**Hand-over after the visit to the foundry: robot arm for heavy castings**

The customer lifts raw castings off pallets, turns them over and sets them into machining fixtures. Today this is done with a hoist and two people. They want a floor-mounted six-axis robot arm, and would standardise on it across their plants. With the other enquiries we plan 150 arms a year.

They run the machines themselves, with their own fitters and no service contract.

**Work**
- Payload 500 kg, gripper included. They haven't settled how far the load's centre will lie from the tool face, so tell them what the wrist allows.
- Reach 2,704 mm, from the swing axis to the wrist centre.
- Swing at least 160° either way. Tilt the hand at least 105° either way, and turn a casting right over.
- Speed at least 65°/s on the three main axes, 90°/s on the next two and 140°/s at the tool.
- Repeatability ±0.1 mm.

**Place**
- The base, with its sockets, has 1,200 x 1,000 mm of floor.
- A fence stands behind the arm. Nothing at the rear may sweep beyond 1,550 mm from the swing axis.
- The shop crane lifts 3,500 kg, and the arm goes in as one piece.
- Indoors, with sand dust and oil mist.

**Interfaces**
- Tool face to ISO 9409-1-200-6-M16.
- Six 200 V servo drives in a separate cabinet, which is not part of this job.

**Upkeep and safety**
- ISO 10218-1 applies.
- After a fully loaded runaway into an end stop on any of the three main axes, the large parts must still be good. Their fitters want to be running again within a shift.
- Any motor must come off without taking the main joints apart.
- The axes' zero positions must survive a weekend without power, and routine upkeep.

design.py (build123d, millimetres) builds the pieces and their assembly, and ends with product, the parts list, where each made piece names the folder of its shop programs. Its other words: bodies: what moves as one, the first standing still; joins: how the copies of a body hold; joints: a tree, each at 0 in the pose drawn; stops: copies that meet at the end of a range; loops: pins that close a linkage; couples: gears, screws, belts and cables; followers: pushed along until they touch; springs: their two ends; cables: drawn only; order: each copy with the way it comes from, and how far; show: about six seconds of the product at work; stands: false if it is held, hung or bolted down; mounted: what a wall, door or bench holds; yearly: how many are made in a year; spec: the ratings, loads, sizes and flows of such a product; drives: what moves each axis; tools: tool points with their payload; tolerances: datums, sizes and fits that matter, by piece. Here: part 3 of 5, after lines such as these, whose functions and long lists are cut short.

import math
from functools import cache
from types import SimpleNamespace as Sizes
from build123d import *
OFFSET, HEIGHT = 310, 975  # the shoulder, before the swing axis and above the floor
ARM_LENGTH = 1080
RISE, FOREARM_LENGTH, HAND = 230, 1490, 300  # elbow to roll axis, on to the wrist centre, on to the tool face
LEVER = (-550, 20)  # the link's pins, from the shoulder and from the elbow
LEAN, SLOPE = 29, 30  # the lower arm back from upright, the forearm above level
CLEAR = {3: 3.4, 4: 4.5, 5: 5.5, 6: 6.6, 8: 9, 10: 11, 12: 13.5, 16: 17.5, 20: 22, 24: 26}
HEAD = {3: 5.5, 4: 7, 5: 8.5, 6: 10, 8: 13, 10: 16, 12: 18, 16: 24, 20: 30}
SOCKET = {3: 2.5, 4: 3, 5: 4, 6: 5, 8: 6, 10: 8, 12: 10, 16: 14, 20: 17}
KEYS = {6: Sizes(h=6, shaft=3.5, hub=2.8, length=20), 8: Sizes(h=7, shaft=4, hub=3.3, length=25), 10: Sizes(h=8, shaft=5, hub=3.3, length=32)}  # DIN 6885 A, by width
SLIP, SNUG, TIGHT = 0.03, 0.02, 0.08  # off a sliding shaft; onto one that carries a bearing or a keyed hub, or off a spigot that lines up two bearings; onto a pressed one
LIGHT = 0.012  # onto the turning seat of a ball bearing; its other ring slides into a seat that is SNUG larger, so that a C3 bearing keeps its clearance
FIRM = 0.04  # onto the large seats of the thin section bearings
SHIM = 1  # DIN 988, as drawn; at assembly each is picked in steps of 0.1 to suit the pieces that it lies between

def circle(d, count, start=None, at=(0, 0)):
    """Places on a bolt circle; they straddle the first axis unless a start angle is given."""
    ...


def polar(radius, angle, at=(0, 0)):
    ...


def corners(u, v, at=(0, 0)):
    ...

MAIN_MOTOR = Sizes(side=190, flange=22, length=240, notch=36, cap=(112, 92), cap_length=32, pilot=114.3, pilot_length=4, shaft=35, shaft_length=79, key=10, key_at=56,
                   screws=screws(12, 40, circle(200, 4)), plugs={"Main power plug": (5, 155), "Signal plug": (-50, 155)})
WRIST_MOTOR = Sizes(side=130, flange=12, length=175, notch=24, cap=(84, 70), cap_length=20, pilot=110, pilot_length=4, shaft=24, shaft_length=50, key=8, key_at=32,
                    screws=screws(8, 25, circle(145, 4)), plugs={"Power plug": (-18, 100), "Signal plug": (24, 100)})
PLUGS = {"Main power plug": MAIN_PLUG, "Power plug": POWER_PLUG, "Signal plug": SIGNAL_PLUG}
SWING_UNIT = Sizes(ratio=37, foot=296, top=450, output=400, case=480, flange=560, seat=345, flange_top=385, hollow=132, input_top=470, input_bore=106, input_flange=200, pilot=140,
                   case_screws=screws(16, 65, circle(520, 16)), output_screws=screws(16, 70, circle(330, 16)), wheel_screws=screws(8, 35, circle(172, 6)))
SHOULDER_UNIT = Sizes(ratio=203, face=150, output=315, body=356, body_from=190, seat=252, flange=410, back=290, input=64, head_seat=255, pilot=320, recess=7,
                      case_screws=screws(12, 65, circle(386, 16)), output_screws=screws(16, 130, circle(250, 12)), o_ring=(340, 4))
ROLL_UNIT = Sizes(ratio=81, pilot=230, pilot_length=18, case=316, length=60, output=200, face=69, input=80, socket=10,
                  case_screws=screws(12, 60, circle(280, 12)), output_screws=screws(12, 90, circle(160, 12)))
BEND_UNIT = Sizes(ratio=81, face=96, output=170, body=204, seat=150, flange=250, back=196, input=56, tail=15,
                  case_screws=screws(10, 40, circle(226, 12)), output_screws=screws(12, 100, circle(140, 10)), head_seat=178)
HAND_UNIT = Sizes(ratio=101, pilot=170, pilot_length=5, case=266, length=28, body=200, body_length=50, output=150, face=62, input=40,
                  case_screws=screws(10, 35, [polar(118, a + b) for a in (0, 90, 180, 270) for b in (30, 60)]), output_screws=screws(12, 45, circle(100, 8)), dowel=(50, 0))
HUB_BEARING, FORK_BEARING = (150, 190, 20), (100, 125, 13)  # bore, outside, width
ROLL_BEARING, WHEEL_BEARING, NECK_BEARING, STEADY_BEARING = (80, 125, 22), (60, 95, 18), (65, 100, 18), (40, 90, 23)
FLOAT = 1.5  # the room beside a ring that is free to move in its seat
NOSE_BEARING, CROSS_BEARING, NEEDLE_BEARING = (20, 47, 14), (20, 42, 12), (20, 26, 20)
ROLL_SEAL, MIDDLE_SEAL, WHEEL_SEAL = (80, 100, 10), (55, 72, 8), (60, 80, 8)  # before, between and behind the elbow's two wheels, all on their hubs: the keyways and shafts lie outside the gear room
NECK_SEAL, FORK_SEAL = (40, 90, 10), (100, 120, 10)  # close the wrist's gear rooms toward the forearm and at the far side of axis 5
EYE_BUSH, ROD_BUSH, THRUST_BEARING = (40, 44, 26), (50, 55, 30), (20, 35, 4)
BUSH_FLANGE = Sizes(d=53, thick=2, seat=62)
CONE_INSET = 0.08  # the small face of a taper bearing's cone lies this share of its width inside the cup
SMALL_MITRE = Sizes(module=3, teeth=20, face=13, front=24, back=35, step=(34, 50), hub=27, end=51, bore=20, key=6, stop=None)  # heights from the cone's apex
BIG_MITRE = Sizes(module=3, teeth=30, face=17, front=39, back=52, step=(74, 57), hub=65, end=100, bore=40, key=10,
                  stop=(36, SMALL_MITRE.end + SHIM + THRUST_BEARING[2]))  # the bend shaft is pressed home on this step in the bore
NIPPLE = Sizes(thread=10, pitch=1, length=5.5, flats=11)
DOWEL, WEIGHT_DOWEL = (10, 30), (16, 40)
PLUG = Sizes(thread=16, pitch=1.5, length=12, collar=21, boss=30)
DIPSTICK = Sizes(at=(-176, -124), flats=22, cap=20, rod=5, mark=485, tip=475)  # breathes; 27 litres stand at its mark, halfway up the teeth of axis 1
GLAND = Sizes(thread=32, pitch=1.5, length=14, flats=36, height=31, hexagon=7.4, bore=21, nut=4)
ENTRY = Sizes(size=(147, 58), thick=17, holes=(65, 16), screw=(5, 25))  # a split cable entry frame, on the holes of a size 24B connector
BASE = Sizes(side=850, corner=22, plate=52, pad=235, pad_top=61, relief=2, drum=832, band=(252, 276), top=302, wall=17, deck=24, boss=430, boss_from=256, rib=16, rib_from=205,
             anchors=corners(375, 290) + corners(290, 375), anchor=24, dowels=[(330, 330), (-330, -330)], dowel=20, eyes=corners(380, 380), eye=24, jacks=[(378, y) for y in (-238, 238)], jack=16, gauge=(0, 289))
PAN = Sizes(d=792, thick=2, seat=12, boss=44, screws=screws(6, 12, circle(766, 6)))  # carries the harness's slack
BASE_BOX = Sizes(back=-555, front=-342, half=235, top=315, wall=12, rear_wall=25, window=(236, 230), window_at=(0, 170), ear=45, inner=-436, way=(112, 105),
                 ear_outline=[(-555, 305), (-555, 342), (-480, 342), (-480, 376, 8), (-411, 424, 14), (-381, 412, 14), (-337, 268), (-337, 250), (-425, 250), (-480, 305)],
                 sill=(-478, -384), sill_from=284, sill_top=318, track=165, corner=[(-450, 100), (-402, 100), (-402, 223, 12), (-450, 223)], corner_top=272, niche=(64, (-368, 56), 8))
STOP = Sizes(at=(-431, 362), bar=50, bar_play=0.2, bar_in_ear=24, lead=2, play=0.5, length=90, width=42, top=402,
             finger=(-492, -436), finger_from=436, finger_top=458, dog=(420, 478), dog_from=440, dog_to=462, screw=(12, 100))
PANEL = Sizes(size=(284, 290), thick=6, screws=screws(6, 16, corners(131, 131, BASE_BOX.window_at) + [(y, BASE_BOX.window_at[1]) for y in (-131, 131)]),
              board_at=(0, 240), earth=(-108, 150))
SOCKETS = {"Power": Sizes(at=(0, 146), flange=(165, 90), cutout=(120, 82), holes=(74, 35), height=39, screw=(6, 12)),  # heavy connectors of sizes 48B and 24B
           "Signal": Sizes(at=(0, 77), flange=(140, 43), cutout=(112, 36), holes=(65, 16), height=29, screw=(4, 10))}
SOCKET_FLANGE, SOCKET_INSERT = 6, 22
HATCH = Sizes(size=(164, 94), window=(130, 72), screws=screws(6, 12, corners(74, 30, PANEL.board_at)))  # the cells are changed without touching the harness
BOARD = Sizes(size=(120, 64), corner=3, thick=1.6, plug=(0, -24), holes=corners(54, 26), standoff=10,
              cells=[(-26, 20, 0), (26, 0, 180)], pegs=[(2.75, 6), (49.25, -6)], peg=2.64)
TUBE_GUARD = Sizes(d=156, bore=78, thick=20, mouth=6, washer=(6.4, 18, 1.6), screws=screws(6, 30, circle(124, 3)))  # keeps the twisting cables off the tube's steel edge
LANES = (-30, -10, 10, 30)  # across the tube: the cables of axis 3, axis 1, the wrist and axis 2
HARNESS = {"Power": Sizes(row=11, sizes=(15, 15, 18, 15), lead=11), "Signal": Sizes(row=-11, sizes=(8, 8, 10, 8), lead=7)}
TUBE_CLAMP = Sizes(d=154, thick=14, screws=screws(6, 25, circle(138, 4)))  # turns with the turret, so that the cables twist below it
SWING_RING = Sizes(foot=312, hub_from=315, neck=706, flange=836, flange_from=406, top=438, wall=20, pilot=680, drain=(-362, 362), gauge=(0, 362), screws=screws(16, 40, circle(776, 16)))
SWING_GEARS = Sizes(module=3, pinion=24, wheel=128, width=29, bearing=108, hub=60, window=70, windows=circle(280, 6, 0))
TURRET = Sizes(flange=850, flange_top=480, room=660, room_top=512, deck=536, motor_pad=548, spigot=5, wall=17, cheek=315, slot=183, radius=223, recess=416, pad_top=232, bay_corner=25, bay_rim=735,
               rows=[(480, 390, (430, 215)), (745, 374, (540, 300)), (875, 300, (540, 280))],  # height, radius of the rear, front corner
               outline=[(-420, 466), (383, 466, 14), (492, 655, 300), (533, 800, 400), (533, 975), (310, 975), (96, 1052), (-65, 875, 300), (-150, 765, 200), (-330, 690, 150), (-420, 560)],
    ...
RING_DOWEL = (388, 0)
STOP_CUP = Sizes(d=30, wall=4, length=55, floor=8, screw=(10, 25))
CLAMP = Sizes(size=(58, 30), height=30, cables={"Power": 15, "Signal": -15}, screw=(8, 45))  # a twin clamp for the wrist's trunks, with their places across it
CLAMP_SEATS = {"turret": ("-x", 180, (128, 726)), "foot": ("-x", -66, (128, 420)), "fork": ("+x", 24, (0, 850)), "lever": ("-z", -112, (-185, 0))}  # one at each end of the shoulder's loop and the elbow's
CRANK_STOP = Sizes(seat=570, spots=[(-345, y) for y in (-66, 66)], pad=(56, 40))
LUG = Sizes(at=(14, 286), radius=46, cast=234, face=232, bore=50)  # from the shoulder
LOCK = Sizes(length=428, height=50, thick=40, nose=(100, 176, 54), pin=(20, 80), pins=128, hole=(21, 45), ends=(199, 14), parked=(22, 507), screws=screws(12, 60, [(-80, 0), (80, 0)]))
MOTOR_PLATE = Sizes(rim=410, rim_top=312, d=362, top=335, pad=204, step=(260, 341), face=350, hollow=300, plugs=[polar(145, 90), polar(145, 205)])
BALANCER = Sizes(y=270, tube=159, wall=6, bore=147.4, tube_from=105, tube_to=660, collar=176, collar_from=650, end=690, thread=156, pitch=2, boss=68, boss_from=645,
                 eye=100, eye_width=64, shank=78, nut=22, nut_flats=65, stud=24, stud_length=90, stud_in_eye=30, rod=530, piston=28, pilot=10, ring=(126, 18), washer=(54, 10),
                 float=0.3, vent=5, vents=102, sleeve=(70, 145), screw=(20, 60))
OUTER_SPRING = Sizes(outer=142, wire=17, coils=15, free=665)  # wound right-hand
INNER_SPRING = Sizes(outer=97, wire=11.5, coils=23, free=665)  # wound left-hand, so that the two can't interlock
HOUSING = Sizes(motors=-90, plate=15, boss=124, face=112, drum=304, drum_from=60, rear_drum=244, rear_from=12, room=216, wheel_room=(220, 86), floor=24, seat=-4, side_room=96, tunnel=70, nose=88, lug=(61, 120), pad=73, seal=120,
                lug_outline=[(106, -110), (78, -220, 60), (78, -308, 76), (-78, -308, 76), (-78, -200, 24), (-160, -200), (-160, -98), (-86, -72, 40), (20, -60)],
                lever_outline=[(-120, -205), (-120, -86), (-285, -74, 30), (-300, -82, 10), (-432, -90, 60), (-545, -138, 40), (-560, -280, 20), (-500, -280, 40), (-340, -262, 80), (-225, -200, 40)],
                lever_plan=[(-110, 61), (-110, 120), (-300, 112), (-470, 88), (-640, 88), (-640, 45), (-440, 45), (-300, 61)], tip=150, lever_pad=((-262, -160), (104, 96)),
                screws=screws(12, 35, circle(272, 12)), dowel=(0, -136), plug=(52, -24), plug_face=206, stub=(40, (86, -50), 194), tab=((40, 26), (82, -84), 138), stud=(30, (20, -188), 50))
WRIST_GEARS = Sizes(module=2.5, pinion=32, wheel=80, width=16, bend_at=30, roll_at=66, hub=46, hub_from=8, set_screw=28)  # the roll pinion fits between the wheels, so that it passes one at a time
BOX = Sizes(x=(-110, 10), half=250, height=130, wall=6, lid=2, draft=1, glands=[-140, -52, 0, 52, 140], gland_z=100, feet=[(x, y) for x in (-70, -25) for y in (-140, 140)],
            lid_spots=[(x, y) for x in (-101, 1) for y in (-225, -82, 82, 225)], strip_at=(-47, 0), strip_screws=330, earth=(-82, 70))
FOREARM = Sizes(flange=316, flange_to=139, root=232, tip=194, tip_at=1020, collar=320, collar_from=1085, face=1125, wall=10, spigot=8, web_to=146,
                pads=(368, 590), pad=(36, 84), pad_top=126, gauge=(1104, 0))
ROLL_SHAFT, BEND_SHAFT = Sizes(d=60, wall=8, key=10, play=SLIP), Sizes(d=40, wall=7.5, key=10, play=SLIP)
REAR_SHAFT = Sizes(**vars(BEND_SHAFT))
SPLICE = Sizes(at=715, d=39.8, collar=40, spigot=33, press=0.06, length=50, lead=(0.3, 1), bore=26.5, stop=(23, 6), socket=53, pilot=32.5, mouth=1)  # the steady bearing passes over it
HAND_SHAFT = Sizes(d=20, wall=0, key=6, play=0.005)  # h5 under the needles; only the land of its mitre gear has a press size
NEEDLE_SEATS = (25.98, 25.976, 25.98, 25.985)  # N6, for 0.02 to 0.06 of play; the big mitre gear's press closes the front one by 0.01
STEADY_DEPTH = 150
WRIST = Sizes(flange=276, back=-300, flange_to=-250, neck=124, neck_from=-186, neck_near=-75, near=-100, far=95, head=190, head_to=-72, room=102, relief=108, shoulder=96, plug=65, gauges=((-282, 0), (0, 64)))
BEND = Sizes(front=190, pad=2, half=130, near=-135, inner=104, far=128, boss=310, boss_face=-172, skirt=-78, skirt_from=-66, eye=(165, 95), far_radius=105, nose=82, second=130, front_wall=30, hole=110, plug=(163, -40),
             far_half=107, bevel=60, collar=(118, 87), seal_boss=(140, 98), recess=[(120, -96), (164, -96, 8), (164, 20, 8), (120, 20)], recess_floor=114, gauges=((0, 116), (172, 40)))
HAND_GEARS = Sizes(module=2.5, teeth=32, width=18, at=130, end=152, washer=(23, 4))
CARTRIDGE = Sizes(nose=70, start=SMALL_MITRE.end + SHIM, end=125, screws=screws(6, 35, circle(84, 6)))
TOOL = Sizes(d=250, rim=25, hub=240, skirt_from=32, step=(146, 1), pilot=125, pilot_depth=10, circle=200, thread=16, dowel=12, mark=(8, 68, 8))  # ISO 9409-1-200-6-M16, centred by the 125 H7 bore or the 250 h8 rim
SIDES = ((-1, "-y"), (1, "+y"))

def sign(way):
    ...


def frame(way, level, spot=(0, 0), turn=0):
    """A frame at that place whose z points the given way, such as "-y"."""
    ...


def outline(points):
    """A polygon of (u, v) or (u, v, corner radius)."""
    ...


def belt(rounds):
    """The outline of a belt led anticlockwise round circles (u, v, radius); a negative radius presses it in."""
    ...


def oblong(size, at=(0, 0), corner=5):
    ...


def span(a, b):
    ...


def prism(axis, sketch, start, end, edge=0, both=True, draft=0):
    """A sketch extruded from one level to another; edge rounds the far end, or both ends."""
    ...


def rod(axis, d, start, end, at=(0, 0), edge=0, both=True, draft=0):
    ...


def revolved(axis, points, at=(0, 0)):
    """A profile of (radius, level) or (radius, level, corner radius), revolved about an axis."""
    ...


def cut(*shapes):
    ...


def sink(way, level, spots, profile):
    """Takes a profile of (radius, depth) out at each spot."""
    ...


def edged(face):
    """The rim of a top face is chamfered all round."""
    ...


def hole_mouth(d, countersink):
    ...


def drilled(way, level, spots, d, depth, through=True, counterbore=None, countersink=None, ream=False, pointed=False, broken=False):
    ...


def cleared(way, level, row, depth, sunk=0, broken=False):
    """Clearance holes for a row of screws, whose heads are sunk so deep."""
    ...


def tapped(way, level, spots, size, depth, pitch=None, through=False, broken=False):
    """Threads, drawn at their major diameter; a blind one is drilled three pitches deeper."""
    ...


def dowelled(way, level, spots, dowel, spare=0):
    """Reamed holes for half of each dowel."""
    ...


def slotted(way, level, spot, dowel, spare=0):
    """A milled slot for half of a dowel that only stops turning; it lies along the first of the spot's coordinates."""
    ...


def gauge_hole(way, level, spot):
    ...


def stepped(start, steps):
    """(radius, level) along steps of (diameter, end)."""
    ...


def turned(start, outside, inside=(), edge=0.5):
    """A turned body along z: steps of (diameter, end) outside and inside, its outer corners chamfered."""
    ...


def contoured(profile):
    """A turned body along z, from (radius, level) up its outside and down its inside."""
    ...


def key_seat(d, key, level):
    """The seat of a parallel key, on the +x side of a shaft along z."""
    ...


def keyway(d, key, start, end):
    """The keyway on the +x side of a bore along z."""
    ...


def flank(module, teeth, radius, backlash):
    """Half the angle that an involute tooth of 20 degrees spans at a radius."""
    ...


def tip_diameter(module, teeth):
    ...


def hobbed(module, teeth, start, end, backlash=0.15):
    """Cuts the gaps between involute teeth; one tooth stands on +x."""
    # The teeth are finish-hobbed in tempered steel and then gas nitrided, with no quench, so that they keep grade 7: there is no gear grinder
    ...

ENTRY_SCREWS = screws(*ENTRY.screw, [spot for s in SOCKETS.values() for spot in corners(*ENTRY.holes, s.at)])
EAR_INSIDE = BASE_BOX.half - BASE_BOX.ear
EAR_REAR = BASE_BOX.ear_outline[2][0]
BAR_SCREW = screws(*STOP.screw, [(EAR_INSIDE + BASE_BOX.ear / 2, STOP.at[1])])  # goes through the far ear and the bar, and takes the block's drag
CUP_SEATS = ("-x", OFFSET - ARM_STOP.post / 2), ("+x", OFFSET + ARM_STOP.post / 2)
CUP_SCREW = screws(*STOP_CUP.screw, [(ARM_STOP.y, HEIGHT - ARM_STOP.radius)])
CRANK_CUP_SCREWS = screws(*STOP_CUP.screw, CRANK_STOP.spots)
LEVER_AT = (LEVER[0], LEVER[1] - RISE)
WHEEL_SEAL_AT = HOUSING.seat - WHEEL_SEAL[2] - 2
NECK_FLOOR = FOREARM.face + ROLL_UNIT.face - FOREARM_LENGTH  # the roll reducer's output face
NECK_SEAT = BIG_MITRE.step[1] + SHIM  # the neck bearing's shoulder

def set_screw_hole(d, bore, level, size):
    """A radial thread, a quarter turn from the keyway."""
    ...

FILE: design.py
def make_guide_ring():  # lies between the piston's shoulder and the outer spring
    b = BALANCER
    with BuildPart() as ring:
        turned(0, [(b.bore - 0.5, b.ring[1])], [(b.ring[0], b.ring[1])], edge=1)
    return ring.part


def make_spring_guide():
    # Two on each rod keep the inner spring from buckling; they stay clear of the cap until the stop of axis 2 is crushed by 7 degrees
    d, length = BALANCER.sleeve
    with BuildPart() as sleeve:
        turned(0, [(d, length)], [(ROD_BUSH[0] - 2 * SLIP - TIGHT, length)], edge=2)
    return sleeve.part


def wrist_pinion(wheel_at):
    g, motor = WRIST_GEARS, WRIST_MOTOR
    teeth, nose = wheel_at - HOUSING.motors - 1, HOUSING.nose - HOUSING.motors
    with BuildPart() as pinion:
        turned(g.hub_from, [(g.hub, teeth), (tip_diameter(g.module, g.pinion), teeth + g.width + 2), (NOSE_BEARING[0] + 7, nose), (NOSE_BEARING[0] + LIGHT, nose + NOSE_BEARING[2])], [(motor.shaft, motor.shaft_length + 6), (0, nose + NOSE_BEARING[2])])
        keyway(motor.shaft, motor.key, g.hub_from, motor.shaft_length - 4)
        set_screw_hole(g.hub, motor.shaft, g.set_screw, 8)
        hobbed(g.module, g.pinion, teeth, teeth + g.width + 2)
    return pinion.part


def make_bend_pinion():
    return wrist_pinion(WRIST_GEARS.bend_at)


def make_roll_pinion():
    return wrist_pinion(WRIST_GEARS.roll_at)


MIDDLE_SEAL_AT = WRIST_GEARS.roll_at + MIDDLE_SEAL[2] + 1
BEND_HUB = Sizes(d=70, start=WHEEL_SEAL_AT - 2, end=MIDDLE_SEAL_AT + 2)  # it reaches through a seal at each end
ROLL_HUB = Sizes(d=92, end=FOREARM.web_to + 2)
COUPLING = Sizes(d=38, end=HOUSING.seat + 1 - THRUST_BEARING[2] - HOUSING.motors, screw_at=69)  # it reaches into the rear of the bend wheel

# The coupling slides on the hand shaft: it is pushed up to a 0.2 feeler at the rear thrust bearing, which is packed with stiff grease, and locked by its set screw


def make_bend_wheel():
    g, hub = WRIST_GEARS, BEND_HUB
    end = g.bend_at + g.width
    with BuildPart() as wheel:
        turned(hub.start, [(WHEEL_BEARING[0] + LIGHT, HOUSING.seat + WHEEL_BEARING[2]), (hub.d, g.bend_at), (tip_diameter(g.module, g.wheel), end), (MIDDLE_SEAL[0], hub.end)], [(BEND_SHAFT.d, hub.end)], edge=1)
        keyway(BEND_SHAFT.d, BEND_SHAFT.key, hub.start, hub.end)
        hobbed(g.module, g.wheel, g.bend_at, end)
    return wheel.part


def make_roll_wheel():
    g = WRIST_GEARS
    with BuildPart() as wheel:
        turned(g.roll_at, [(tip_diameter(g.module, g.wheel), g.roll_at + g.width), (ROLL_HUB.d, HOUSING.face), (ROLL_BEARING[0] + LIGHT, ROLL_HUB.end)],
               [(MIDDLE_SEAL[1], MIDDLE_SEAL_AT), (ROLL_SHAFT.d, ROLL_HUB.end)], edge=1)
        keyway(ROLL_SHAFT.d, ROLL_SHAFT.key, MIDDLE_SEAL_AT, ROLL_HUB.end)
        hobbed(g.module, g.wheel, g.roll_at, g.roll_at + g.width)
    return wheel.part


def make_coupling():
    c, motor, start = COUPLING, WRIST_MOTOR, WRIST_GEARS.hub_from
    with BuildPart() as coupling:
        turned(start, [(c.d, c.end)], [(motor.shaft, motor.shaft_length + 2), (HAND_SHAFT.d + SNUG, c.end)])
        keyway(HAND_SHAFT.d, HAND_SHAFT.key, start, c.end)
        keyway(motor.shaft, motor.key, start, motor.shaft_length - 4)
        set_screw_hole(c.d, HAND_SHAFT.d, c.screw_at, 8)
    return coupling.part


# The three shafts of the wrist lie one in another, and come out with it: each is fixed at its front, and at its rear
# slides on a key, in its wheel or on its motor. Ends, keys and the ends of the sliding journals along the roll axis.
ROLL_SHAFT.ends = (BEND_HUB.end + 3, FOREARM.face + ROLL_UNIT.socket - 1)
REAR_SHAFT.ends = (HOUSING.seat + 1, SPLICE.at - SPLICE.collar / 2)
BEND_SHAFT.ends = (SPLICE.at + SPLICE.collar / 2, FOREARM_LENGTH - BIG_MITRE.stop[1])
HAND_SHAFT.ends = (HOUSING.motors + WRIST_MOTOR.shaft_length + 3, FOREARM_LENGTH - SMALL_MITRE.front)  # its gear is pressed on flush
ROLL_SHAFT.keys = (ROLL_SHAFT.ends[0] + 26, ROLL_SHAFT.ends[1] - 24)
REAR_SHAFT.keys, BEND_SHAFT.keys = (REAR_SHAFT.ends[0] + 32,), (BEND_SHAFT.ends[1] - 25,)
HAND_SHAFT.keys = (HAND_SHAFT.ends[0] + 16, HAND_SHAFT.ends[1] - 14)
STEADY_AT = FOREARM_LENGTH + NECK_FLOOR + SHIM + FLOAT
ROLL_SHAFT.journal, BEND_SHAFT.journal, HAND_SHAFT.journal = ROLL_SHAFT.ends[1], STEADY_AT - FLOAT, FOREARM_LENGTH - SMALL_MITRE.end
REAR_SHAFT.journal = REAR_SHAFT.ends[1]
NEEDLES_AT = (REAR_SHAFT.ends[0] + STEADY_DEPTH - NEEDLE_BEARING[2], SPLICE.at - NEEDLE_BEARING[2] / 2, BEND_SHAFT.ends[1] - STEADY_DEPTH, BEND_SHAFT.ends[1] - NEEDLE_BEARING[2])
NEEDLE_BORES = [(d, at, at + NEEDLE_BEARING[2]) for d, at in zip(NEEDLE_SEATS, NEEDLES_AT)]  # diameter, from and to of the seats; each tube adds the wider way to them, and its socket
REAR_SHAFT.bores = [NEEDLE_BORES[0], (NEEDLE_BEARING[1] + 0.2, REAR_SHAFT.ends[0], NEEDLES_AT[0]), (SPLICE.spigot, REAR_SHAFT.ends[1] - SPLICE.socket, REAR_SHAFT.ends[1])]
BEND_SHAFT.bores = [*NEEDLE_BORES[2:], (NEEDLE_BEARING[1] + 0.2, NEEDLES_AT[2] + NEEDLE_BEARING[2], NEEDLES_AT[3]), (SPLICE.spigot, BEND_SHAFT.ends[0], BEND_SHAFT.ends[0] + SPLICE.socket)]
SHAFT_LEAD = 0.5


def shaft_steps(shaft):
    """(diameter, end) along the outside: the journal slides in its bearings and hubs, and what is left before it carries them snugly."""
    return [(shaft.d - shaft.play, shaft.journal)] + [(shaft.d + SNUG, shaft.ends[1])] * (shaft.journal < shaft.ends[1])


def long_shaft(shaft):
    bore = shaft.d / 2 - shaft.wall if shaft.wall else 0
    (first, start), *middle, (last, end) = stepped(shaft.ends[0], shaft_steps(shaft))
    with BuildPart() as bar:
        add(revolved("z", [(bore, start), (first - SHAFT_LEAD, start), (first, start + SHAFT_LEAD), *middle, (last, end - SHAFT_LEAD), (last - SHAFT_LEAD, end), (bore, end)]))
        for level in shaft.keys:
            key_seat(shaft.d, shaft.key, level)
    return bar.part


def make_roll_shaft():  # it slides into the reducer's input, where its key drives and retaining compound holds it
    return long_shaft(ROLL_SHAFT)


def bend_tube(tube, way, mouth):
    """One half of the bend shaft; its socket opens this way, at this level."""
    s, bore = SPLICE, tube.d - 2 * tube.wall
    with BuildPart() as shaft:
        add(long_shaft(tube))
        sink(way, mouth, [(0, 0)], [*hole_mouth(s.pilot, s.spigot + 2 * s.mouth), (s.pilot / 2, s.socket), (bore / 2, s.socket + 0.3 * (s.pilot - bore))])
        cut(*[rod("z", *seat) for seat in tube.bores])
    return shaft.part


def make_bend_shaft():
    return bend_tube(BEND_SHAFT, "-z", BEND_SHAFT.ends[0])


def make_rear_bend_shaft():
    return bend_tube(REAR_SHAFT, "+z", REAR_SHAFT.ends[1])


def make_splice_sleeve():  # its bearing lies on a stop in the middle of the collar, where the tubes don't squeeze it, so it works either way round
    s, seat, (drop, lead), (stop, stop_length) = SPLICE, NEEDLE_BEARING[2] / 2, SPLICE.lead, SPLICE.stop
    shoulder, end, spigot = s.collar / 2, s.collar / 2 + s.length, (s.spigot + s.press) / 2
    outside = [(s.d / 2, shoulder - SHAFT_LEAD), (s.d / 2 - SHAFT_LEAD, shoulder), (spigot, shoulder), (spigot, end - lead), (spigot - drop, end)]
    mouth = [(s.bore / 2 + SHAFT_LEAD, end), (s.bore / 2, end - SHAFT_LEAD)]
    inside = [(s.bore / 2, seat + stop_length + (s.bore - stop) / 2), (stop / 2, seat + stop_length), (stop / 2, seat + SHAFT_LEAD), (stop / 2 + SHAFT_LEAD, seat),
              (NEEDLE_SEATS[1] / 2, seat), (NEEDLE_SEATS[1] / 2, -seat), (s.bore / 2, -seat - lead)]
    rear_outside, rear_mouth = ([(r, -level) for r, level in side[::-1]] for side in (outside, mouth))
    with BuildPart() as sleeve:
        contoured(rear_outside + outside + mouth + inside + rear_mouth)
    return sleeve.part


def make_hand_shaft():
    return long_shaft(HAND_SHAFT)


NECK_SEAL_AT = NECK_FLOOR + SHIM + STEADY_BEARING[2] + 2 * FLOAT


def make_neck_sleeve():
    end = -NECK_SEAT - NECK_BEARING[2]
    with BuildPart() as sleeve:
        turned(NECK_FLOOR + SHIM, [(NECK_BEARING[1] - SLIP, end)], [(STEADY_BEARING[1] + SNUG, NECK_SEAL_AT + NECK_SEAL[2]), (NECK_BEARING[1] - 12, end)], edge=1)
    return sleeve.part


def make_cartridge():
    c, width = CARTRIDGE, CROSS_BEARING[2]
    with BuildPart() as cartridge:
        turned(c.start, [(c.nose - SNUG, WRIST.far), (FORK_BEARING[0] + FIRM, c.end)], [(CROSS_BEARING[1] + SNUG, c.start + width), (CROSS_BEARING[1] - 5, c.end - width), (CROSS_BEARING[1] + SNUG, c.end)], edge=1)
        cleared("+z", c.end, c.screws, c.end - WRIST.far, sunk=c.screws.size + 1)
    return cartridge.part


CROSS_KEYS = (SMALL_MITRE.front + 14, HAND_GEARS.end - 14)


def make_cross_shaft():
    end = HAND_GEARS.end  # flush with its gear, so that the end screw doesn't load the bearings
    with BuildPart() as shaft:
        turned(SMALL_MITRE.front + 1, [(HAND_SHAFT.d + LIGHT, end)])
        tapped("+z", end, [(0, 0)], 8, 18)
        for level in CROSS_KEYS:
            key_seat(HAND_SHAFT.d, HAND_SHAFT.key, level)
    return shaft.part


def make_hand_gear():
    g = HAND_GEARS
    with BuildPart() as gear:
        turned(CARTRIDGE.end, [(SMALL_MITRE.hub, CARTRIDGE.end + 1), (SMALL_MITRE.step[0], g.at), (tip_diameter(g.module, g.teeth), g.at + g.width), (SMALL_MITRE.step[0], g.end)], [(HAND_SHAFT.d, g.end)], edge=0.3)
        keyway(HAND_SHAFT.d, HAND_SHAFT.key, CARTRIDGE.end, g.end)
        hobbed(g.module, g.teeth, g.at, g.at + g.width)
    return gear.part


IDLER_BEARING_AT = BEND.far + 3


def make_idler():
    g = HAND_GEARS
    with BuildPart() as gear:
        turned(g.at, [(tip_diameter(g.module, g.teeth), g.at + g.width)], [(CROSS_BEARING[1] - LIGHT, IDLER_BEARING_AT + CROSS_BEARING[2]), (CROSS_BEARING[1] - 5, g.at + g.width)])
        hobbed(g.module, g.teeth, g.at, g.at + g.width)
    return gear.part


def make_idler_pin():
    end = IDLER_BEARING_AT + CROSS_BEARING[2] - 0.3
    with BuildPart() as pin:
        turned(BEND.far - 3.5, [(16 - SLIP, BEND.far), (SMALL_MITRE.hub, IDLER_BEARING_AT), (CROSS_BEARING[0] - SNUG, end)])
        drilled("+z", end, [(0, 0)], CLEAR[8], end - BEND.far + 3.5)
    return pin.part


def make_tool_flange():
    t, unit, end = TOOL, HAND_UNIT, HAND - BEND.front
    floor = end - t.pilot_depth
    with BuildPart() as flange:
        turned(t.skirt_from, [(t.hub, end - t.rim), (t.d, end)], [(unit.body + 4, unit.face - 5), (unit.output + 2 * SLIP, unit.face), (0, floor), (t.pilot, end - t.step[1]), (t.step[0], end)], edge=1)
        cleared("+z", floor, unit.output_screws, floor - unit.face, sunk=unit.output_screws.size + 1, broken=True)
        tapped("+z", end, circle(t.circle, 6), t.thread, 26, broken=True)
        drilled("+z", end, [(t.circle / 2, 0)], t.dowel, 16, through=False, ream=True, broken=True)
        drilled("+z", end - t.step[1], [(t.mark[1], 0)], t.mark[0], t.mark[2], through=False)  # marks the zero
        slotted("-z", unit.face, unit.dowel, DOWEL, spare=2)
        gauge_hole("+y", t.d / 2, (0, end - t.rim / 2))
    return flange.part


# ================================================================ sheet and board
BOARD_SPOTS = [(u + PANEL.board_at[0], v + PANEL.board_at[1]) for u, v in BOARD.holes]


def make_connector_plate():
    p = PANEL
    with BuildPart() as plate:
        add(prism("z", oblong(p.size, BASE_BOX.window_at, 8), 0, p.thick))
        cut(*[prism("z", oblong(s.cutout, s.at, 2), 0, p.thick) for s in SOCKETS.values()], *[rod("z", CLEAR[p.screws.size], 0, p.thick, at) for at in p.screws.spots])
        cut(prism("z", oblong(HATCH.window, p.board_at), 0, p.thick))
        for s in SOCKETS.values():
            tapped("+z", p.thick, corners(*s.holes, s.at), s.screw[0], p.thick, through=True)
        tapped("+z", p.thick, HATCH.screws.spots, HATCH.screws.size, p.thick, through=True)
        tapped("+z", p.thick, [p.earth], 5, p.thick, through=True)
    return plate.part


def make_locking_bar():  # cut from plate; its back lies on z = 0, and its nose reaches toward the crank's disc
    k, half = LOCK, LOCK.length / 2
    start, end, tip = k.nose
    with BuildPart() as bar:
        add(prism("y", outline([(-half, 0), (half, 0), (half, k.thick), (end, k.thick), (end, tip), (start, tip), (start, k.thick), (-half, k.thick)]), -k.height / 2, k.height / 2))
        for side, level in ((-1, k.thick), (1, tip)):
            drilled("+z", level, [(side * k.pins, 0)], k.pin[0], level, ream=True)
        drilled("+z", k.thick, [(side * k.ends[0], k.ends[1]) for side in (-1, 1)], CLEAR[k.screws.size], k.thick)
        cleared("+z", k.thick, k.screws, k.thick)
    return bar.part


def make_battery_hatch():
    p = PANEL
    with BuildPart() as hatch:
        add(prism("z", oblong(HATCH.size, p.board_at, 8), 0, p.thick))
        cut(*[rod("z", CLEAR[HATCH.screws.size], 0, p.thick, at) for at in HATCH.screws.spots])
        tapped("+z", p.thick, BOARD_SPOTS, 3, p.thick, through=True)
    return hatch.part


def make_floor_pan():
    with BuildPart() as pan:
        add(rod("z", PAN.d, 0, PAN.thick))
        cut(*[rod("z", CLEAR[PAN.screws.size], 0, PAN.thick, at) for at in PAN.screws.spots])
    return pan.part


LID_SIZE = (span(*BOX.x)[0] + 2, 2 * BOX.half + 2)


def make_box_lid():
    with BuildPart() as lid:
        add(prism("z", oblong(LID_SIZE, (span(*BOX.x)[1], 0), 12), 0, BOX.lid))
        cut(*[rod("z", CLEAR[5], 0, BOX.lid, at) for at in BOX.lid_spots])
        edged(lid.faces().sort_by(Axis.Z)[-1])
    return lid.part


def make_battery_board():
    with BuildPart() as board:
        add(prism("z", oblong(BOARD.size, corner=BOARD.corner), 0, BOARD.thick))
        cut(*[rod("z", 3.2, 0, BOARD.thick, at) for at in BOARD.holes])
        cut(*[rod("z", BOARD.peg, 0, BOARD.thick, peg).moved(Pos(x, y) * Rot(0, 0, turn)) for x, y, turn in BOARD.cells for peg in BOARD.pegs])  # for the cell holders
    return board.part


def spring(coil):
    with BuildPart() as tube:
        add(rod("z", coil.outer, 0, SPRING_LENGTH))
        cut(rod("z", coil.outer - 2 * coil.wire, 0, SPRING_LENGTH))
    return tube.part


ELBOW_PLACE = polar(ARM_LENGTH, 90 + LEAN)
BALANCER_LENGTH = math.dist(ELBOW_PLACE, LUG.at)
PISTON_AT = BALANCER_LENGTH - BALANCER.shank - BALANCER.nut - BALANCER.rod
SPRING_LENGTH = BALANCER.tube_to - PISTON_AT


def make_outer_spring():
    return spring(OUTER_SPRING)


def make_inner_spring():
    return spring(INNER_SPRING)


# ================================================================ bought pieces, along z
def hexagon(flats):
    with BuildSketch(mode=Mode.PRIVATE) as sketch:
        RegularPolygon(flats / 2, 6, major_radius=False)
    return sketch.sketch


@cache
def make_screw(size, length):  # ISO 4762
    r = HEAD[size] / 2
    with BuildPart() as screw:
        add(revolved("z", [(0, -length), (size / 2 - 0.6, -length), (size / 2, 0.6 - length), (size / 2, 0), (r, 0), (r, 0.9 * size), (r - 0.1 * size, size), (0, size)]))
        cut(prism("z", hexagon(SOCKET[size]), 0.45 * size, size))
    return screw.part


@cache
def make_countersunk_screw(size, length):  # ISO 10642
    with BuildPart() as screw:
        add(revolved("z", [(0, -length), (size / 2 - 1, -length), (size / 2, 1 - length), (size / 2, -0.62 * size), (1.12 * size, 0), (0, 0)]))
        cut(prism("z", hexagon(size * 2 / 3), -0.4 * size, 0))
    return screw.part


@cache
def make_stud(size, length, socket=0):  # a threaded rod, or with a socket a set screw to ISO 4026
    with BuildPart() as stud:
        add(revolved("z", [(0, -length), (size / 2 - 0.6, -length), (size / 2, 0.6 - length), (size / 2, 0), (0, 0)]))
        if socket:
            cut(prism("z", hexagon(socket), -socket, 0))
    return stud.part


@cache
def make_lock_nut(size):  # ISO 7040
    with BuildPart() as nut:
        add([prism("z", hexagon(1.5 * size), 0, 0.9 * size), rod("z", 1.41 * size, 0, 1.2 * size, edge=0.1 * size, both=False)])
        cut(rod("z", size, 0, 1.2 * size))
    return nut.part


@cache
def make_ring(bore, d, length):  # a bush, a washer, a shim or a needle cage
    with BuildPart() as ring:
        turned(0, [(d, length)], [(bore, length)], edge=0.4)
    return ring.part


def make_eye_bush():  # its flange lies on z = 0
    bore, d, length = EYE_BUSH
    with BuildPart() as bush:
        turned(BUSH_FLANGE.thick - length, [(d, 0), (BUSH_FLANGE.d, BUSH_FLANGE.thick)], [(bore, BUSH_FLANGE.thick)], edge=0.4)
    return bush.part


def make_shim(bore, d, thick):
    return make_ring(bore + 0.2, d - 0.2, thick)


@cache
def make_key(width):
    with BuildPart() as key:
        with BuildSketch():
            SlotOverall(KEYS[width].length, width)
        extrude(amount=KEYS[width].h)
    return key.part


def key_place(d, width, level):
    return Pos(d / 2 - KEYS[width].shaft, 0, level) * Rot(0, 90, 0)


def race(bore, d):
    return bore + 0.32 * (d - bore)


def raceway(bore, d, width, play=0):
    """The groove of an inner ring, as (radius, level); the balls run in it with so much play."""
    r, depth = race(bore, d) / 2 + play, 0.04 * (d - bore)
    return [(r, 0.25 * width + play), (r - depth, 0.35 * width + play), (r - depth, 0.65 * width - play), (r, 0.75 * width - play)]


@cache
def make_inner_ring(bore, d, width):
    with BuildPart() as ring:
        turned(0, [(race(bore, d), width)], [(bore, width)], edge=0.7)
        cut(revolved("z", raceway(bore, d, width)))
    return ring.part


@cache
def make_outer_ring(bore, d, width):  # with its balls and seals
    with BuildPart() as ring:
        turned(0, [(d, width)], [(race(bore, d) + 0.5 * (d - bore) * 0.7, 0.8), (race(bore, d) + 0.1, width - 0.8), (race(bore, d) + 0.5 * (d - bore) * 0.7, width)], edge=0.7)
        add(revolved("z", raceway(bore, d, width, play=0.05)))
    return ring.part


def cup_radius(bore, d, level):
    return bore / 2 + 0.29 * (d - bore) + level * math.tan(math.radians(15))


@cache
def make_taper_cup(bore, d, width):
    high = 0.78 * width
    with BuildPart() as cup:
        add(revolved("z", [(cup_radius(bore, d, 0), 0), (d / 2 - 1, 0), (d / 2, 1), (d / 2, high), (cup_radius(bore, d, high), high)]))
    return cup.part


@cache
def make_taper_cone(bore, d, width):  # with its rollers
    low, high, rib = CONE_INSET * width, 0.86 * width, race(bore, d) / 2
    with BuildPart() as cone:
        add(revolved("z", [(bore / 2, low), (cup_radius(bore, d, low) - 0.05, low), (cup_radius(bore, d, high) - 0.05, high), (rib, high), (rib, width), (bore / 2 + 1, width), (bore / 2, width - 1)]))
    return cone.part


@cache
def make_shaft_seal(bore, d, width, oversize=0):
    r, room = bore / 2, (d + oversize - bore) / 2
    shell = [(0.93, 0), (1, 0.1), (1, 0.9), (0.93, 1), (0.76, 1), (0.72, 0.28)]
    lip = [(0.3, 0.28), (0.3, 0.95), (0.23, 0.95), (0, 0.72), (0.2, 0.28), (0.22, 0)]
    with BuildPart() as seal:
        add(revolved("z", [(r + a * room, b * width) for a, b in shell] + [(r + a * width, b * width) for a, b in lip]))
    return seal.part


@cache
def make_o_ring(bore, cord):
    with BuildPart() as ring:
        Torus((bore + cord) / 2, cord / 2)
    return ring.part


@cache
def make_screw_plug():  # DIN 908
    with BuildPart() as plug:
        turned(-PLUG.length, [(PLUG.thread, 0), (PLUG.collar, 3)])
        cut(prism("z", hexagon(8), -4.5, 3))
    return plug.part


def make_dipstick():
    d = DIPSTICK
    with BuildPart() as stick:
        add([rod("z", PLUG.thread, -PLUG.length, 0), prism("z", hexagon(d.flats), 0, 8), rod("z", d.cap, 8, d.cap, edge=3, both=False), rod("z", d.rod, d.tip - TURRET.motor_pad, 0)])
        cut(make_o_ring(d.rod - 1, 1.5).moved(Pos(0, 0, d.mark - TURRET.motor_pad)))
    return stick.part


@cache
def make_grease_nipple():  # DIN 71412 A
    with BuildPart() as nipple:
        add(revolved("z", [(0, -NIPPLE.length), (NIPPLE.thread / 2, -NIPPLE.length), (NIPPLE.thread / 2, 0), (3, 3), (2.45, 4.4), (2.45, 5.8), (3.25, 6.8), (3.25, 7.9), (1.6, 10.5), (0, 10.5)]))
        add(prism("z", hexagon(NIPPLE.flats), 0, 3))
    return nipple.part


@cache
def make_dowel(size):  # ISO 2338
    with BuildPart() as dowel:
        turned(0, [size], edge=1)
    return dowel.part


def motor_shape(side, notch):
    a, b = side / 2, side / 2 - notch
    quarter = [(a, -b, 5), (a, b, 5), (b, b, 6)]
    return outline([(*polar(math.hypot(u, v), math.degrees(math.atan2(v, u)) + 90 * k), r) for k in range(4) for u, v, r in quarter])


def motor_case(m):
    """Flange face on z = 0; the sockets for power and encoder look along +y."""
    brake = 0.72 * m.length
    with BuildPart() as case:
        add(prism("z", oblong((m.side, m.side), corner=0.09 * m.side), -m.flange, 0))
        add(prism("z", motor_shape(m.side - 2, m.notch), -m.flange, -brake + 2))
        add(prism("z", motor_shape(m.side - 8, m.notch - 3), -brake + 2, -brake))
        add(prism("z", motor_shape(m.side - 2, m.notch), -brake, -m.length, edge=4, both=False))
        add(rod("z", m.pilot - SNUG, 0, m.pilot_length))
        add([rod("y", PLUGS[name].thread, m.side / 2 - 5, m.side / 2 + PLUGS[name].socket, (u, -v)) for name, (u, v) in m.plugs.items()])
        cut(rod("z", m.shaft + 0.2, -m.length, m.pilot_length), rod("z", 0.5 * m.side + 1, -m.flange - 9, 9 - brake), rod("z", 0.66 * m.side, -brake - 6, 8 - m.length))
        cleared("+z", 0, m.screws, m.flange)
    return case.part


def motor_rotor(m):
    with BuildPart() as rotor:
        turned(-m.length - 8, [(m.shaft - SLIP, 10 - 0.72 * m.length), (0.5 * m.side, -m.flange - 10), (m.shaft - SLIP, m.shaft_length)])
        add(make_key(m.key).moved(key_place(m.shaft, m.key, m.key_at)))
    return rotor.part


def motor_brake(m):
    with BuildPart() as brake:
        turned(8 - m.length, [(0.66 * m.side, -0.72 * m.length - 8)], [(m.shaft + 0.2, -0.72 * m.length - 8)])
    return brake.part


def motor_encoder(m):
    step = -m.length - 0.55 * m.cap_length
    with BuildPart() as encoder:
        turned(-m.length - m.cap_length, [(m.cap[1], step), (m.cap[0], -m.length)], [(0, -m.length - 9), (m.shaft + 0.2, -m.length)], edge=3)
    return encoder.part


@cache
def make_motor(size, part):
    return {"case": motor_case, "rotor": motor_rotor, "brake": motor_brake, "encoder": motor_encoder}[part](MAIN_MOTOR if size == "main" else WRIST_MOTOR)


def make_plug(p):
    """A keyed plug, screwed on its socket by its coupling ring."""
    with BuildPart() as plug:
        turned(0, [(p.d, p.socket + 2), (p.d - 5, p.length)], [(p.thread, p.socket - 2), (0, p.length)], edge=1.5)
    return plug.part


def make_swing_output():
    u = SWING_UNIT
    with BuildPart() as output:
        turned(u.foot, [(u.output - SLIP, u.top)], [(u.hollow + 10, u.seat + 10.1), (u.hollow, u.top)], edge=1)
        tapped("-z", u.foot, u.output_screws.spots, u.output_screws.size, SWING_THREADS)
    return output.part


SWING_THREADS = 36


def make_swing_case():
    u = SWING_UNIT
    with BuildPart() as case:
        turned(SWING_RING.foot, [(u.case - SLIP, u.seat), (u.flange, u.flange_top), (u.case, u.top - 4)], [(u.output + 0.2, u.top - 4)], edge=1)
        cleared("+z", u.flange_top, u.case_screws, u.flange_top - u.seat)
    return case.part


def make_swing_input():
    u = SWING_UNIT
    with BuildPart() as sleeve:
        turned(u.seat, [(u.hollow + 9, u.seat + 10), (u.hollow - 0.1, u.top + 0.1), (u.input_flange, u.input_top), (u.pilot - SLIP, u.input_top + 6)], [(u.input_bore, u.input_top + 6)])
        tapped("+z", u.input_top, u.wheel_screws.spots, u.wheel_screws.size, u.input_top - u.top, through=True)
    return sleeve.part


@cache
def make_shoulder_output():
    u = SHOULDER_UNIT
    end = u.back - u.recess
    with BuildPart() as output:
        turned(u.face, [(u.output - SNUG, end)], [(0, u.face + 30), (u.input + 9, u.face + 40), (u.input + 0.2, end)], edge=1)
        cleared("+z", end, u.output_screws, end - u.face, sunk=end - u.head_seat)
    return output.part


@cache
def make_shoulder_case():
    u = SHOULDER_UNIT
    bore, cord = u.o_ring
    with BuildPart() as case:
        turned(u.body_from, [(u.body - SNUG, u.seat), (u.flange, u.back)], [(u.output + 0.2, u.back - u.recess), (u.pilot, u.back)], edge=1)
        cleared("+z", u.back, u.case_screws, u.back - u.seat)
        cut(revolved("z", [(bore / 2, u.back), (bore / 2, u.back - 0.8 * cord), (bore / 2 + 1.25 * cord, u.back - 0.8 * cord), (bore / 2 + 1.25 * cord, u.back)]))
    return case.part


@cache
def make_shoulder_input():  # runs in the unit's own bearings; the motor's shaft slides in on its key
    u, m = SHOULDER_UNIT, MAIN_MOTOR
    mouth, floor = MOTOR_PLATE.face - 10, MOTOR_PLATE.face - m.shaft_length - 1
    with BuildPart() as gear:
        turned(u.face + 30.1, [(u.input + 8, u.face + 39.9), (u.input, mouth)], [(0, floor), (m.shaft, mouth)])
        keyway(m.shaft, m.key, floor, mouth)
    return gear.part


ROLL_THREADS = 28


def make_roll_case():
    u = ROLL_UNIT
    with BuildPart() as case:
        turned(-u.pilot_length, [(u.pilot - SLIP, 0), (u.case, u.length)], [(u.output + 0.2, u.length)], edge=2)
        tapped("-z", 0, u.case_screws.spots, u.case_screws.size, ROLL_THREADS)
    return case.part


def make_roll_output():
    u = ROLL_UNIT
    with BuildPart() as output:
        turned(-u.pilot_length, [(u.output - SLIP, u.face)], [(u.input + 0.2, u.face - 12), (BEND_SHAFT.d + 10, u.face)], edge=1)
        cleared("-z", -u.pilot_length, u.output_screws, u.pilot_length + u.face, sunk=u.pilot_length)
    return output.part


def make_roll_input():
    u = ROLL_UNIT
    with BuildPart() as sleeve:
        turned(-40, [(u.input, u.face - 13)], [(ROLL_SHAFT.d, u.socket), (BEND_SHAFT.d + 10, u.face - 13)])
        keyway(ROLL_SHAFT.d, ROLL_SHAFT.key, -40, u.socket)
    return sleeve.part


def make_bend_case():
    u, top = BEND_UNIT, -BEND.boss_face
    with BuildPart() as case:
        turned(BEND.inner, [(u.body - SNUG, u.seat), (u.flange, top), (u.body, u.back)], [(u.output + 0.2, u.back)], edge=1)
        cleared("+z", top, u.case_screws, top - u.seat)
        add(prism("z", oblong((u.body - 6, 24)), u.back, u.back + 9))  # the bridge that carries the input's tail
        cut(rod("z", u.tail + 0.1, u.back, u.back + 9))
    return case.part


def make_bend_output():
    u = BEND_UNIT
    with BuildPart() as output:
        turned(u.face, [(u.output - SNUG, u.back - 1)], [(BIG_MITRE.hub + 4, BIG_MITRE.end + SHIM + 2), (u.input + 0.2, u.back - 1)], edge=1)
        cleared("+z", u.back - 1, u.output_screws, u.back - u.face, sunk=u.back - 1 - u.head_seat)
    return output.part


def input_land(mitre):
    """The tip of a reducer's input inside its gear, and the middle of its key."""
    tip = (mitre.stop[1] if mitre.stop else mitre.front) + 2
    return tip, span(tip, mitre.end)[1]


def keyed_input(mitre, fit, outside):
    tip, key_at = input_land(mitre)
    with BuildPart() as shaft:
        turned(tip, [(mitre.bore + fit, mitre.end + SHIM), *outside])
        key_seat(mitre.bore, mitre.key, key_at)
    return shaft.part


def make_bend_input():
    return keyed_input(BIG_MITRE, SNUG, [(BEND_UNIT.input, BEND_UNIT.back - 0.1), (BEND_UNIT.tail, BEND_UNIT.back + 9)])


def make_hand_case():
    u = HAND_UNIT
    with BuildPart() as case:
        turned(-u.pilot_length, [(u.pilot - SLIP, 0), (u.case, u.length), (u.body, u.body_length)], [(u.output + 0.2, u.body_length)], edge=2)
        cleared("+z", u.length, u.case_screws, u.length, sunk=u.case_screws.size + 1)
    return case.part


HAND_THREADS = 24


def make_hand_output():
    u = HAND_UNIT
    with BuildPart() as output:
        turned(-3, [(u.output, u.face)], [(u.input + 0.2, u.face - 12), (0, u.face)], edge=1)
        tapped("+z", u.face, u.output_screws.spots, u.output_screws.size, HAND_THREADS)
        dowelled("+z", u.face, [u.dowel], DOWEL)
    return output.part


INPUT_TIP, INPUT_THREAD = input_land(SMALL_MITRE)[0], 14

def make_hand_input():  # its gear slides on and is held by an end screw, so that no press loads the reducer's bearings
    with BuildPart() as shaft:
        add(keyed_input(SMALL_MITRE, -SNUG, [(HAND_UNIT.input, BEND.front - BEND.second + HAND_UNIT.face - 13)]))
        tapped("-z", INPUT_TIP, [(0, 0)], 8, INPUT_THREAD)
    return shaft.part


def mitre_gear(m):
    """A straight mitre gear with the apex of its cone on the origin and a tooth over its keyway, on +x."""
    cone = m.module * m.teeth / 2 * math.sqrt(2)
    lean = math.sqrt(0.5)
    place = lambda along, up: ((along + up) * lean, (along - up) * lean)  # (radius, height) from along and across the pitch cone
    toe = 1 - m.face / cone
    heel_root, toe_root = place(cone, -1.2 * m.module), place(cone * toe, -1.2 * m.module * toe)
    side = []
    for up in (-1.4 * m.module, -0.7 * m.module, 0, 0.5 * m.module, m.module):
        half = math.radians(flank(m.module, m.teeth * math.sqrt(2), cone + up, 0.3))
        side.append(((cone + up) * math.sin(half), (cone + up) * math.cos(half) - cone))
    heel = [Vector(place(cone, up)[0], across * s, place(cone, up)[1]) for s, row in ((1, side), (-1, side[::-1])) for across, up in row]
    tooth = Solid.make_loft([Wire.make_polygon([p * scale for p in heel]) for scale in (toe + 0.002, 0.998)], ruled=True)
    with BuildPart() as gear:
        dish = [(toe_root[0] + toe_root[1] - m.front, m.front), toe_root] if m.front > toe_root[1] else [(toe_root[0] - 1, m.front), toe_root]
        mouth = stepped(m.front, [m.stop])[::-1] if m.stop else []
        add(revolved("z", [(m.bore / 2, m.stop[1] if m.stop else m.front), *mouth, *dish, heel_root, (heel_root[0] + heel_root[1] - m.back, m.back), *stepped(m.back, [m.step, (m.hub + LIGHT, m.end)]), (m.bore / 2, m.end)]))
        add([tooth.rotate(Axis.Z, 360 * k / m.teeth) for k in range(m.teeth)])
        keyway(m.bore, m.key, 0, m.end)
    return gear.part


@cache
def make_mitre(size):
    return mitre_gear(BIG_MITRE if size == "big" else SMALL_MITRE)


def make_socket(s):
    """A heavy rectangular connector in its bulkhead housing, which lies on z = 0."""
    insert = oblong([side - 4 for side in s.cutout])
    with BuildPart() as socket:
        add(prism("z", oblong(s.flange), 0, SOCKET_FLANGE))
        add(prism("z", oblong([side + 6 for side in s.cutout]), SOCKET_FLANGE, s.height))
        add(prism("z", insert, -SOCKET_INSERT, 0))
        cut(prism("z", insert, s.height - 15, s.height))
        drilled("+z", SOCKET_FLANGE, corners(*s.holes), CLEAR[s.screw[0]], SOCKET_FLANGE)
    return socket.part


@cache
def make_standoff():
    with BuildPart() as standoff:
        add([prism("z", hexagon(5.5), 0, BOARD.standoff), rod("z", 3, -PANEL.thick, 0)])
        cut(rod("z", 3, 3, BOARD.standoff))
    return standoff.part


@cache
def make_gland():
    g = GLAND
    with BuildPart() as gland:
        add([rod("z", g.thread, -g.length, 0), prism("z", hexagon(g.flats), 0, g.hexagon), prism("z", hexagon(g.flats), g.hexagon + 1, 0.64 * g.height)])
        add(rod("z", g.flats - 2, 0, g.height, edge=5, both=False))
        cut(rod("z", g.bore + 0.8, -g.length, g.height))
    return gland.part


@cache
def make_gland_nut():
    with BuildPart() as nut:
        add(prism("z", hexagon(GLAND.flats), 0, GLAND.nut))
        cut(rod("z", GLAND.thread, 0, GLAND.nut))
    return nut.part


def make_entry_frame(kind):
    with BuildPart() as entry:
        add(prism("z", oblong(ENTRY.size), 0, ENTRY.thick))
        cut(*[rod("z", d, 0, ENTRY.thick, (-y, 0)) for y, d in zip(LANES, HARNESS[kind].sizes)])
        drilled("+z", ENTRY.thick, corners(*ENTRY.holes), CLEAR[ENTRY.screw[0]], ENTRY.thick)
    return entry.part


def make_tube_clamp():
    c = TUBE_CLAMP
    with BuildPart() as clamp:
        add(rod("z", c.d, 0, c.thick, edge=2, both=False))
        cut(*[rod("z", d, 0, c.thick, (kind.row, y)) for kind in HARNESS.values() for y, d in zip(LANES, kind.sizes)])
        cleared("+z", c.thick, c.screws, c.thick)
    return clamp.part


def make_cable_clamp():
    c = CLAMP
    with BuildPart() as clamp:
        add(prism("z", oblong(c.size, corner=3), 0, c.height))
        cut(*[rod("y", HARNESS[kind].sizes[2], -c.size[1], c.size[1], (x, c.height / 2)) for kind, x in c.cables.items()])
        drilled("+z", c.height, [(0, 0)], CLEAR[c.screw[0]], c.height)
    return clamp.part


def make_earth_tag():
    with BuildPart() as tag:
        add([prism("z", belt([(0, 0, 5), (14, 0, 3)]), 0, 1), rod("x", 6, 10, 22, (0, 3))])
        cut(rod("z", 5.3, 0, 1))
    return tag.part


def make_terminal_strip():
    with BuildPart() as strip:
        add([prism("z", oblong((30, BOX.strip_screws + 14), corner=3), 0, 4), prism("z", oblong((30, BOX.strip_screws - 14), corner=1), 4, 32)])
        drilled("+z", 4, [(0, y * BOX.strip_screws) for y in (-0.5, 0.5)], CLEAR[4], 4)
    return strip.part


# ================================================================ where the pieces lie
FLOOR = Location()
SHOULDER = Pos(OFFSET, 0, HEIGHT)
ON_ARM = SHOULDER * Rot(0, -LEAN, 0)
ON_CRANK = SHOULDER * Rot(0, -SLOPE, 0)
ELBOW = SHOULDER * Pos(ELBOW_PLACE[0], 0, ELBOW_PLACE[1])
ON_FOREARM = ELBOW * Rot(0, -SLOPE, 0) * Pos(0, 0, RISE)
ON_WRIST = ON_FOREARM * Pos(FOREARM_LENGTH, 0, 0)
LINK_FOOT, LINK_HEAD = ON_CRANK * Pos(LEVER[0], 0, LEVER[1]), ON_FOREARM * Pos(LEVER_AT[0], 0, LEVER_AT[1])
ON_LINK = Pos(LINK_HEAD.position) * Rot(0, -LEAN, 0)
ON_BARREL = {way: ELBOW * Pos(0, side * BALANCER.y, 0) * Rot(0, math.degrees(math.atan2(LUG.at[0] - ELBOW_PLACE[0], LUG.at[1] - ELBOW_PLACE[1])), 0) for side, way in SIDES}
ON_PANEL = Location(Plane((BASE_BOX.back - PANEL.thick, 0, 0), (0, 1, 0), (1, 0, 0)))
ON_BOX = ON_FOREARM * Pos(0, 0, HOUSING.pad)
ROLL_AXIS = ON_FOREARM * frame("+x", 0)
PLACES = {}  # for each piece, the body and the place of each copy


def place(piece, body, *places):
    PLACES.setdefault(piece, []).extend((body, at) for at in places)


def place_screws(piece, body, on, way, level, row):
    place(piece, body, *[on * frame(way, level, spot) for spot in row.spots])


def place_cups(body, on, way, level, row):
    place_screws("Stop cup", body, on, way, level, row)
    place_screws("Stop cup screw", body, on, way, level + sign(way) * STOP_CUP.floor, row)


def place_bearing(name, outer, inner, at):
    place(f"{name} outer ring", outer, at)
    place(f"{name} inner ring", inner, at)


def place_motor(size, body, rotor, at, turn):
    """A motor with its plugs and screws; turn is the angle of its key."""
    m = MAIN_MOTOR if size == "Main" else WRIST_MOTOR
    for part in ("case", "brake", "encoder"):
        place(f"{size} motor {part}", body, at)
    place(f"{size} motor rotor", rotor, at * Rot(0, 0, turn))
    place_screws(f"{size} motor screw", body, at, "-z", -m.flange, m.screws)
    for plug, (u, v) in m.plugs.items():
        place(plug, body, at * frame("+y", m.side / 2 + 2, (u, -v)))


def place_clamp(name, body, on):
    way, level, spot = CLAMP_SEATS[name]
    seat = on * frame(way, level, spot, turn=-90 * (way == "-z"))
    place("Cable clamp", body, seat)
    place("Clamp screw", body, seat * Pos(0, 0, CLAMP.height))


def place_set_screw(body, at, bore, level):
    place("Set screw", body, at * frame("+y", bore / 2 + SET_SCREW, (0, level)))


def place_small_mitre(body, at):
    place("Small mitre gear", body, at)
    place("Mitre shim", body, at * Pos(0, 0, SMALL_MITRE.end))


def place_input_key(mitre, body, at):
    place(f"Key {mitre.key}", body, at * key_place(mitre.bore, mitre.key, input_land(mitre)[1]))


def place_earth(body, at):
    for k, piece in enumerate(("Earth tag", "Earth washer", "Earth screw")):
        place(piece, body, at * Pos(0, 0, k))


def meshing(turn, teeth, mate, heading):
    """The angle of a spur gear that meshes, in the direction of heading, with one that is turned so."""
    return heading + 180 + 180 / mate - (turn - heading) * teeth / mate


SET_SCREW = 8

# Base and axis 1
place("Base", "base", FLOOR)
place("Cable tube", "base", FLOOR)
place("Swing reducer output", "base", FLOOR)
place_screws("Swing output screw", "base", FLOOR, "-z", BASE.boss_from + 2, SWING_UNIT.output_screws)
place("Tube guard", "base", frame("-z", BASE.boss_from))
place_screws("Guard washer", "base", frame("-z", BASE.boss_from), "+z", TUBE_GUARD.thick, TUBE_GUARD.screws)
place_screws("Guard screw", "base", frame("-z", BASE.boss_from), "+z", TUBE_GUARD.thick + TUBE_GUARD.washer[2], TUBE_GUARD.screws)
place("Floor pan", "base", Pos(0, 0, PAN.seat - PAN.thick))
place_screws("Pan screw", "base", FLOOR, "-z", PAN.seat - PAN.thick, PAN.screws)
place("Stop block", "stop block", FLOOR)
place("Stop bar", "base", frame("+y", 0, STOP.at))
place_screws("Stop bar screw", "base", FLOOR, "-x", EAR_REAR, BAR_SCREW)
place("Stop tube", "base", *[frame(way, -side * EAR_INSIDE, STOP.at) for side, way in SIDES[::-1]])
for kind, s in SOCKETS.items():
    place(f"{kind} entry frame", "base", frame("-x", BASE_BOX.inner, s.at))
place_screws("Entry frame screw", "base", FLOOR, "-x", BASE_BOX.inner - ENTRY.thick, ENTRY_SCREWS)
place("Connector plate", "base", ON_PANEL)
place_screws("Connector plate screw", "base", ON_PANEL, "-z", 0, PANEL.screws)
for socket, screw, s in (("Harness socket", "Power socket screw", SOCKETS["Power"]), ("Signal socket", "Socket screw", SOCKETS["Signal"])):
    place(socket, "base", ON_PANEL * frame("-z", 0, s.at))
    place(screw, "base", *[ON_PANEL * frame("-z", -SOCKET_FLANGE, at) for at in corners(*s.holes, s.at)])
place("Battery hatch", "base", ON_PANEL * Pos(0, 0, -PANEL.thick))
place_screws("Hatch screw", "base", ON_PANEL, "-z", -PANEL.thick, HATCH.screws)
place("Standoff", "base", *[ON_PANEL * frame("+z", 0, at) for at in BOARD_SPOTS])
place("Battery board", "base", ON_PANEL * frame("+z", BOARD.standoff, PANEL.board_at))
place("Board screw", "base", *[ON_PANEL * frame("+z", BOARD.standoff + BOARD.thick, at) for at in BOARD_SPOTS])
place_earth("base", ON_PANEL * frame("+z", PANEL.thick, PANEL.earth))
place("Swing ring", "turret", FLOOR)
place("Swing reducer case", "turret", FLOOR)
place_screws("Swing case screw", "turret", FLOOR, "+z", SWING_UNIT.flange_top, SWING_UNIT.case_screws)
place("Swing reducer input", "swing wheel", FLOOR)
place("Swing wheel", "swing wheel", Pos(0, 0, SWING_UNIT.input_top))
place_screws("Swing wheel screw", "swing wheel", FLOOR, "+z", SWING_UNIT.input_top + SWING_GEARS.width - SWING_UNIT.wheel_screws.size - 1, SWING_UNIT.wheel_screws)
place("Turret", "turret", FLOOR)
place_screws("Ring screw", "turret", FLOOR, "-z", SWING_RING.flange_from + SWING_RING.screws.size + 1, SWING_RING.screws)
place("Dowel", "turret", frame("+z", SWING_RING.top - DOWEL[1] / 2, RING_DOWEL))
place("Dipstick", "turret", frame("+z", TURRET.motor_pad, DIPSTICK.at))
place("Grease plug", "turret", frame("-x", SWING_RING.drain[0], (0, SWING_RING.drain[1])))
for way, level in CUP_SEATS:
    place_cups("turret", FLOOR, way, level, CUP_SCREW)
place_cups("turret", FLOOR, "+z", CRANK_STOP.seat, CRANK_CUP_SCREWS)
place_clamp("turret", "turret", FLOOR)
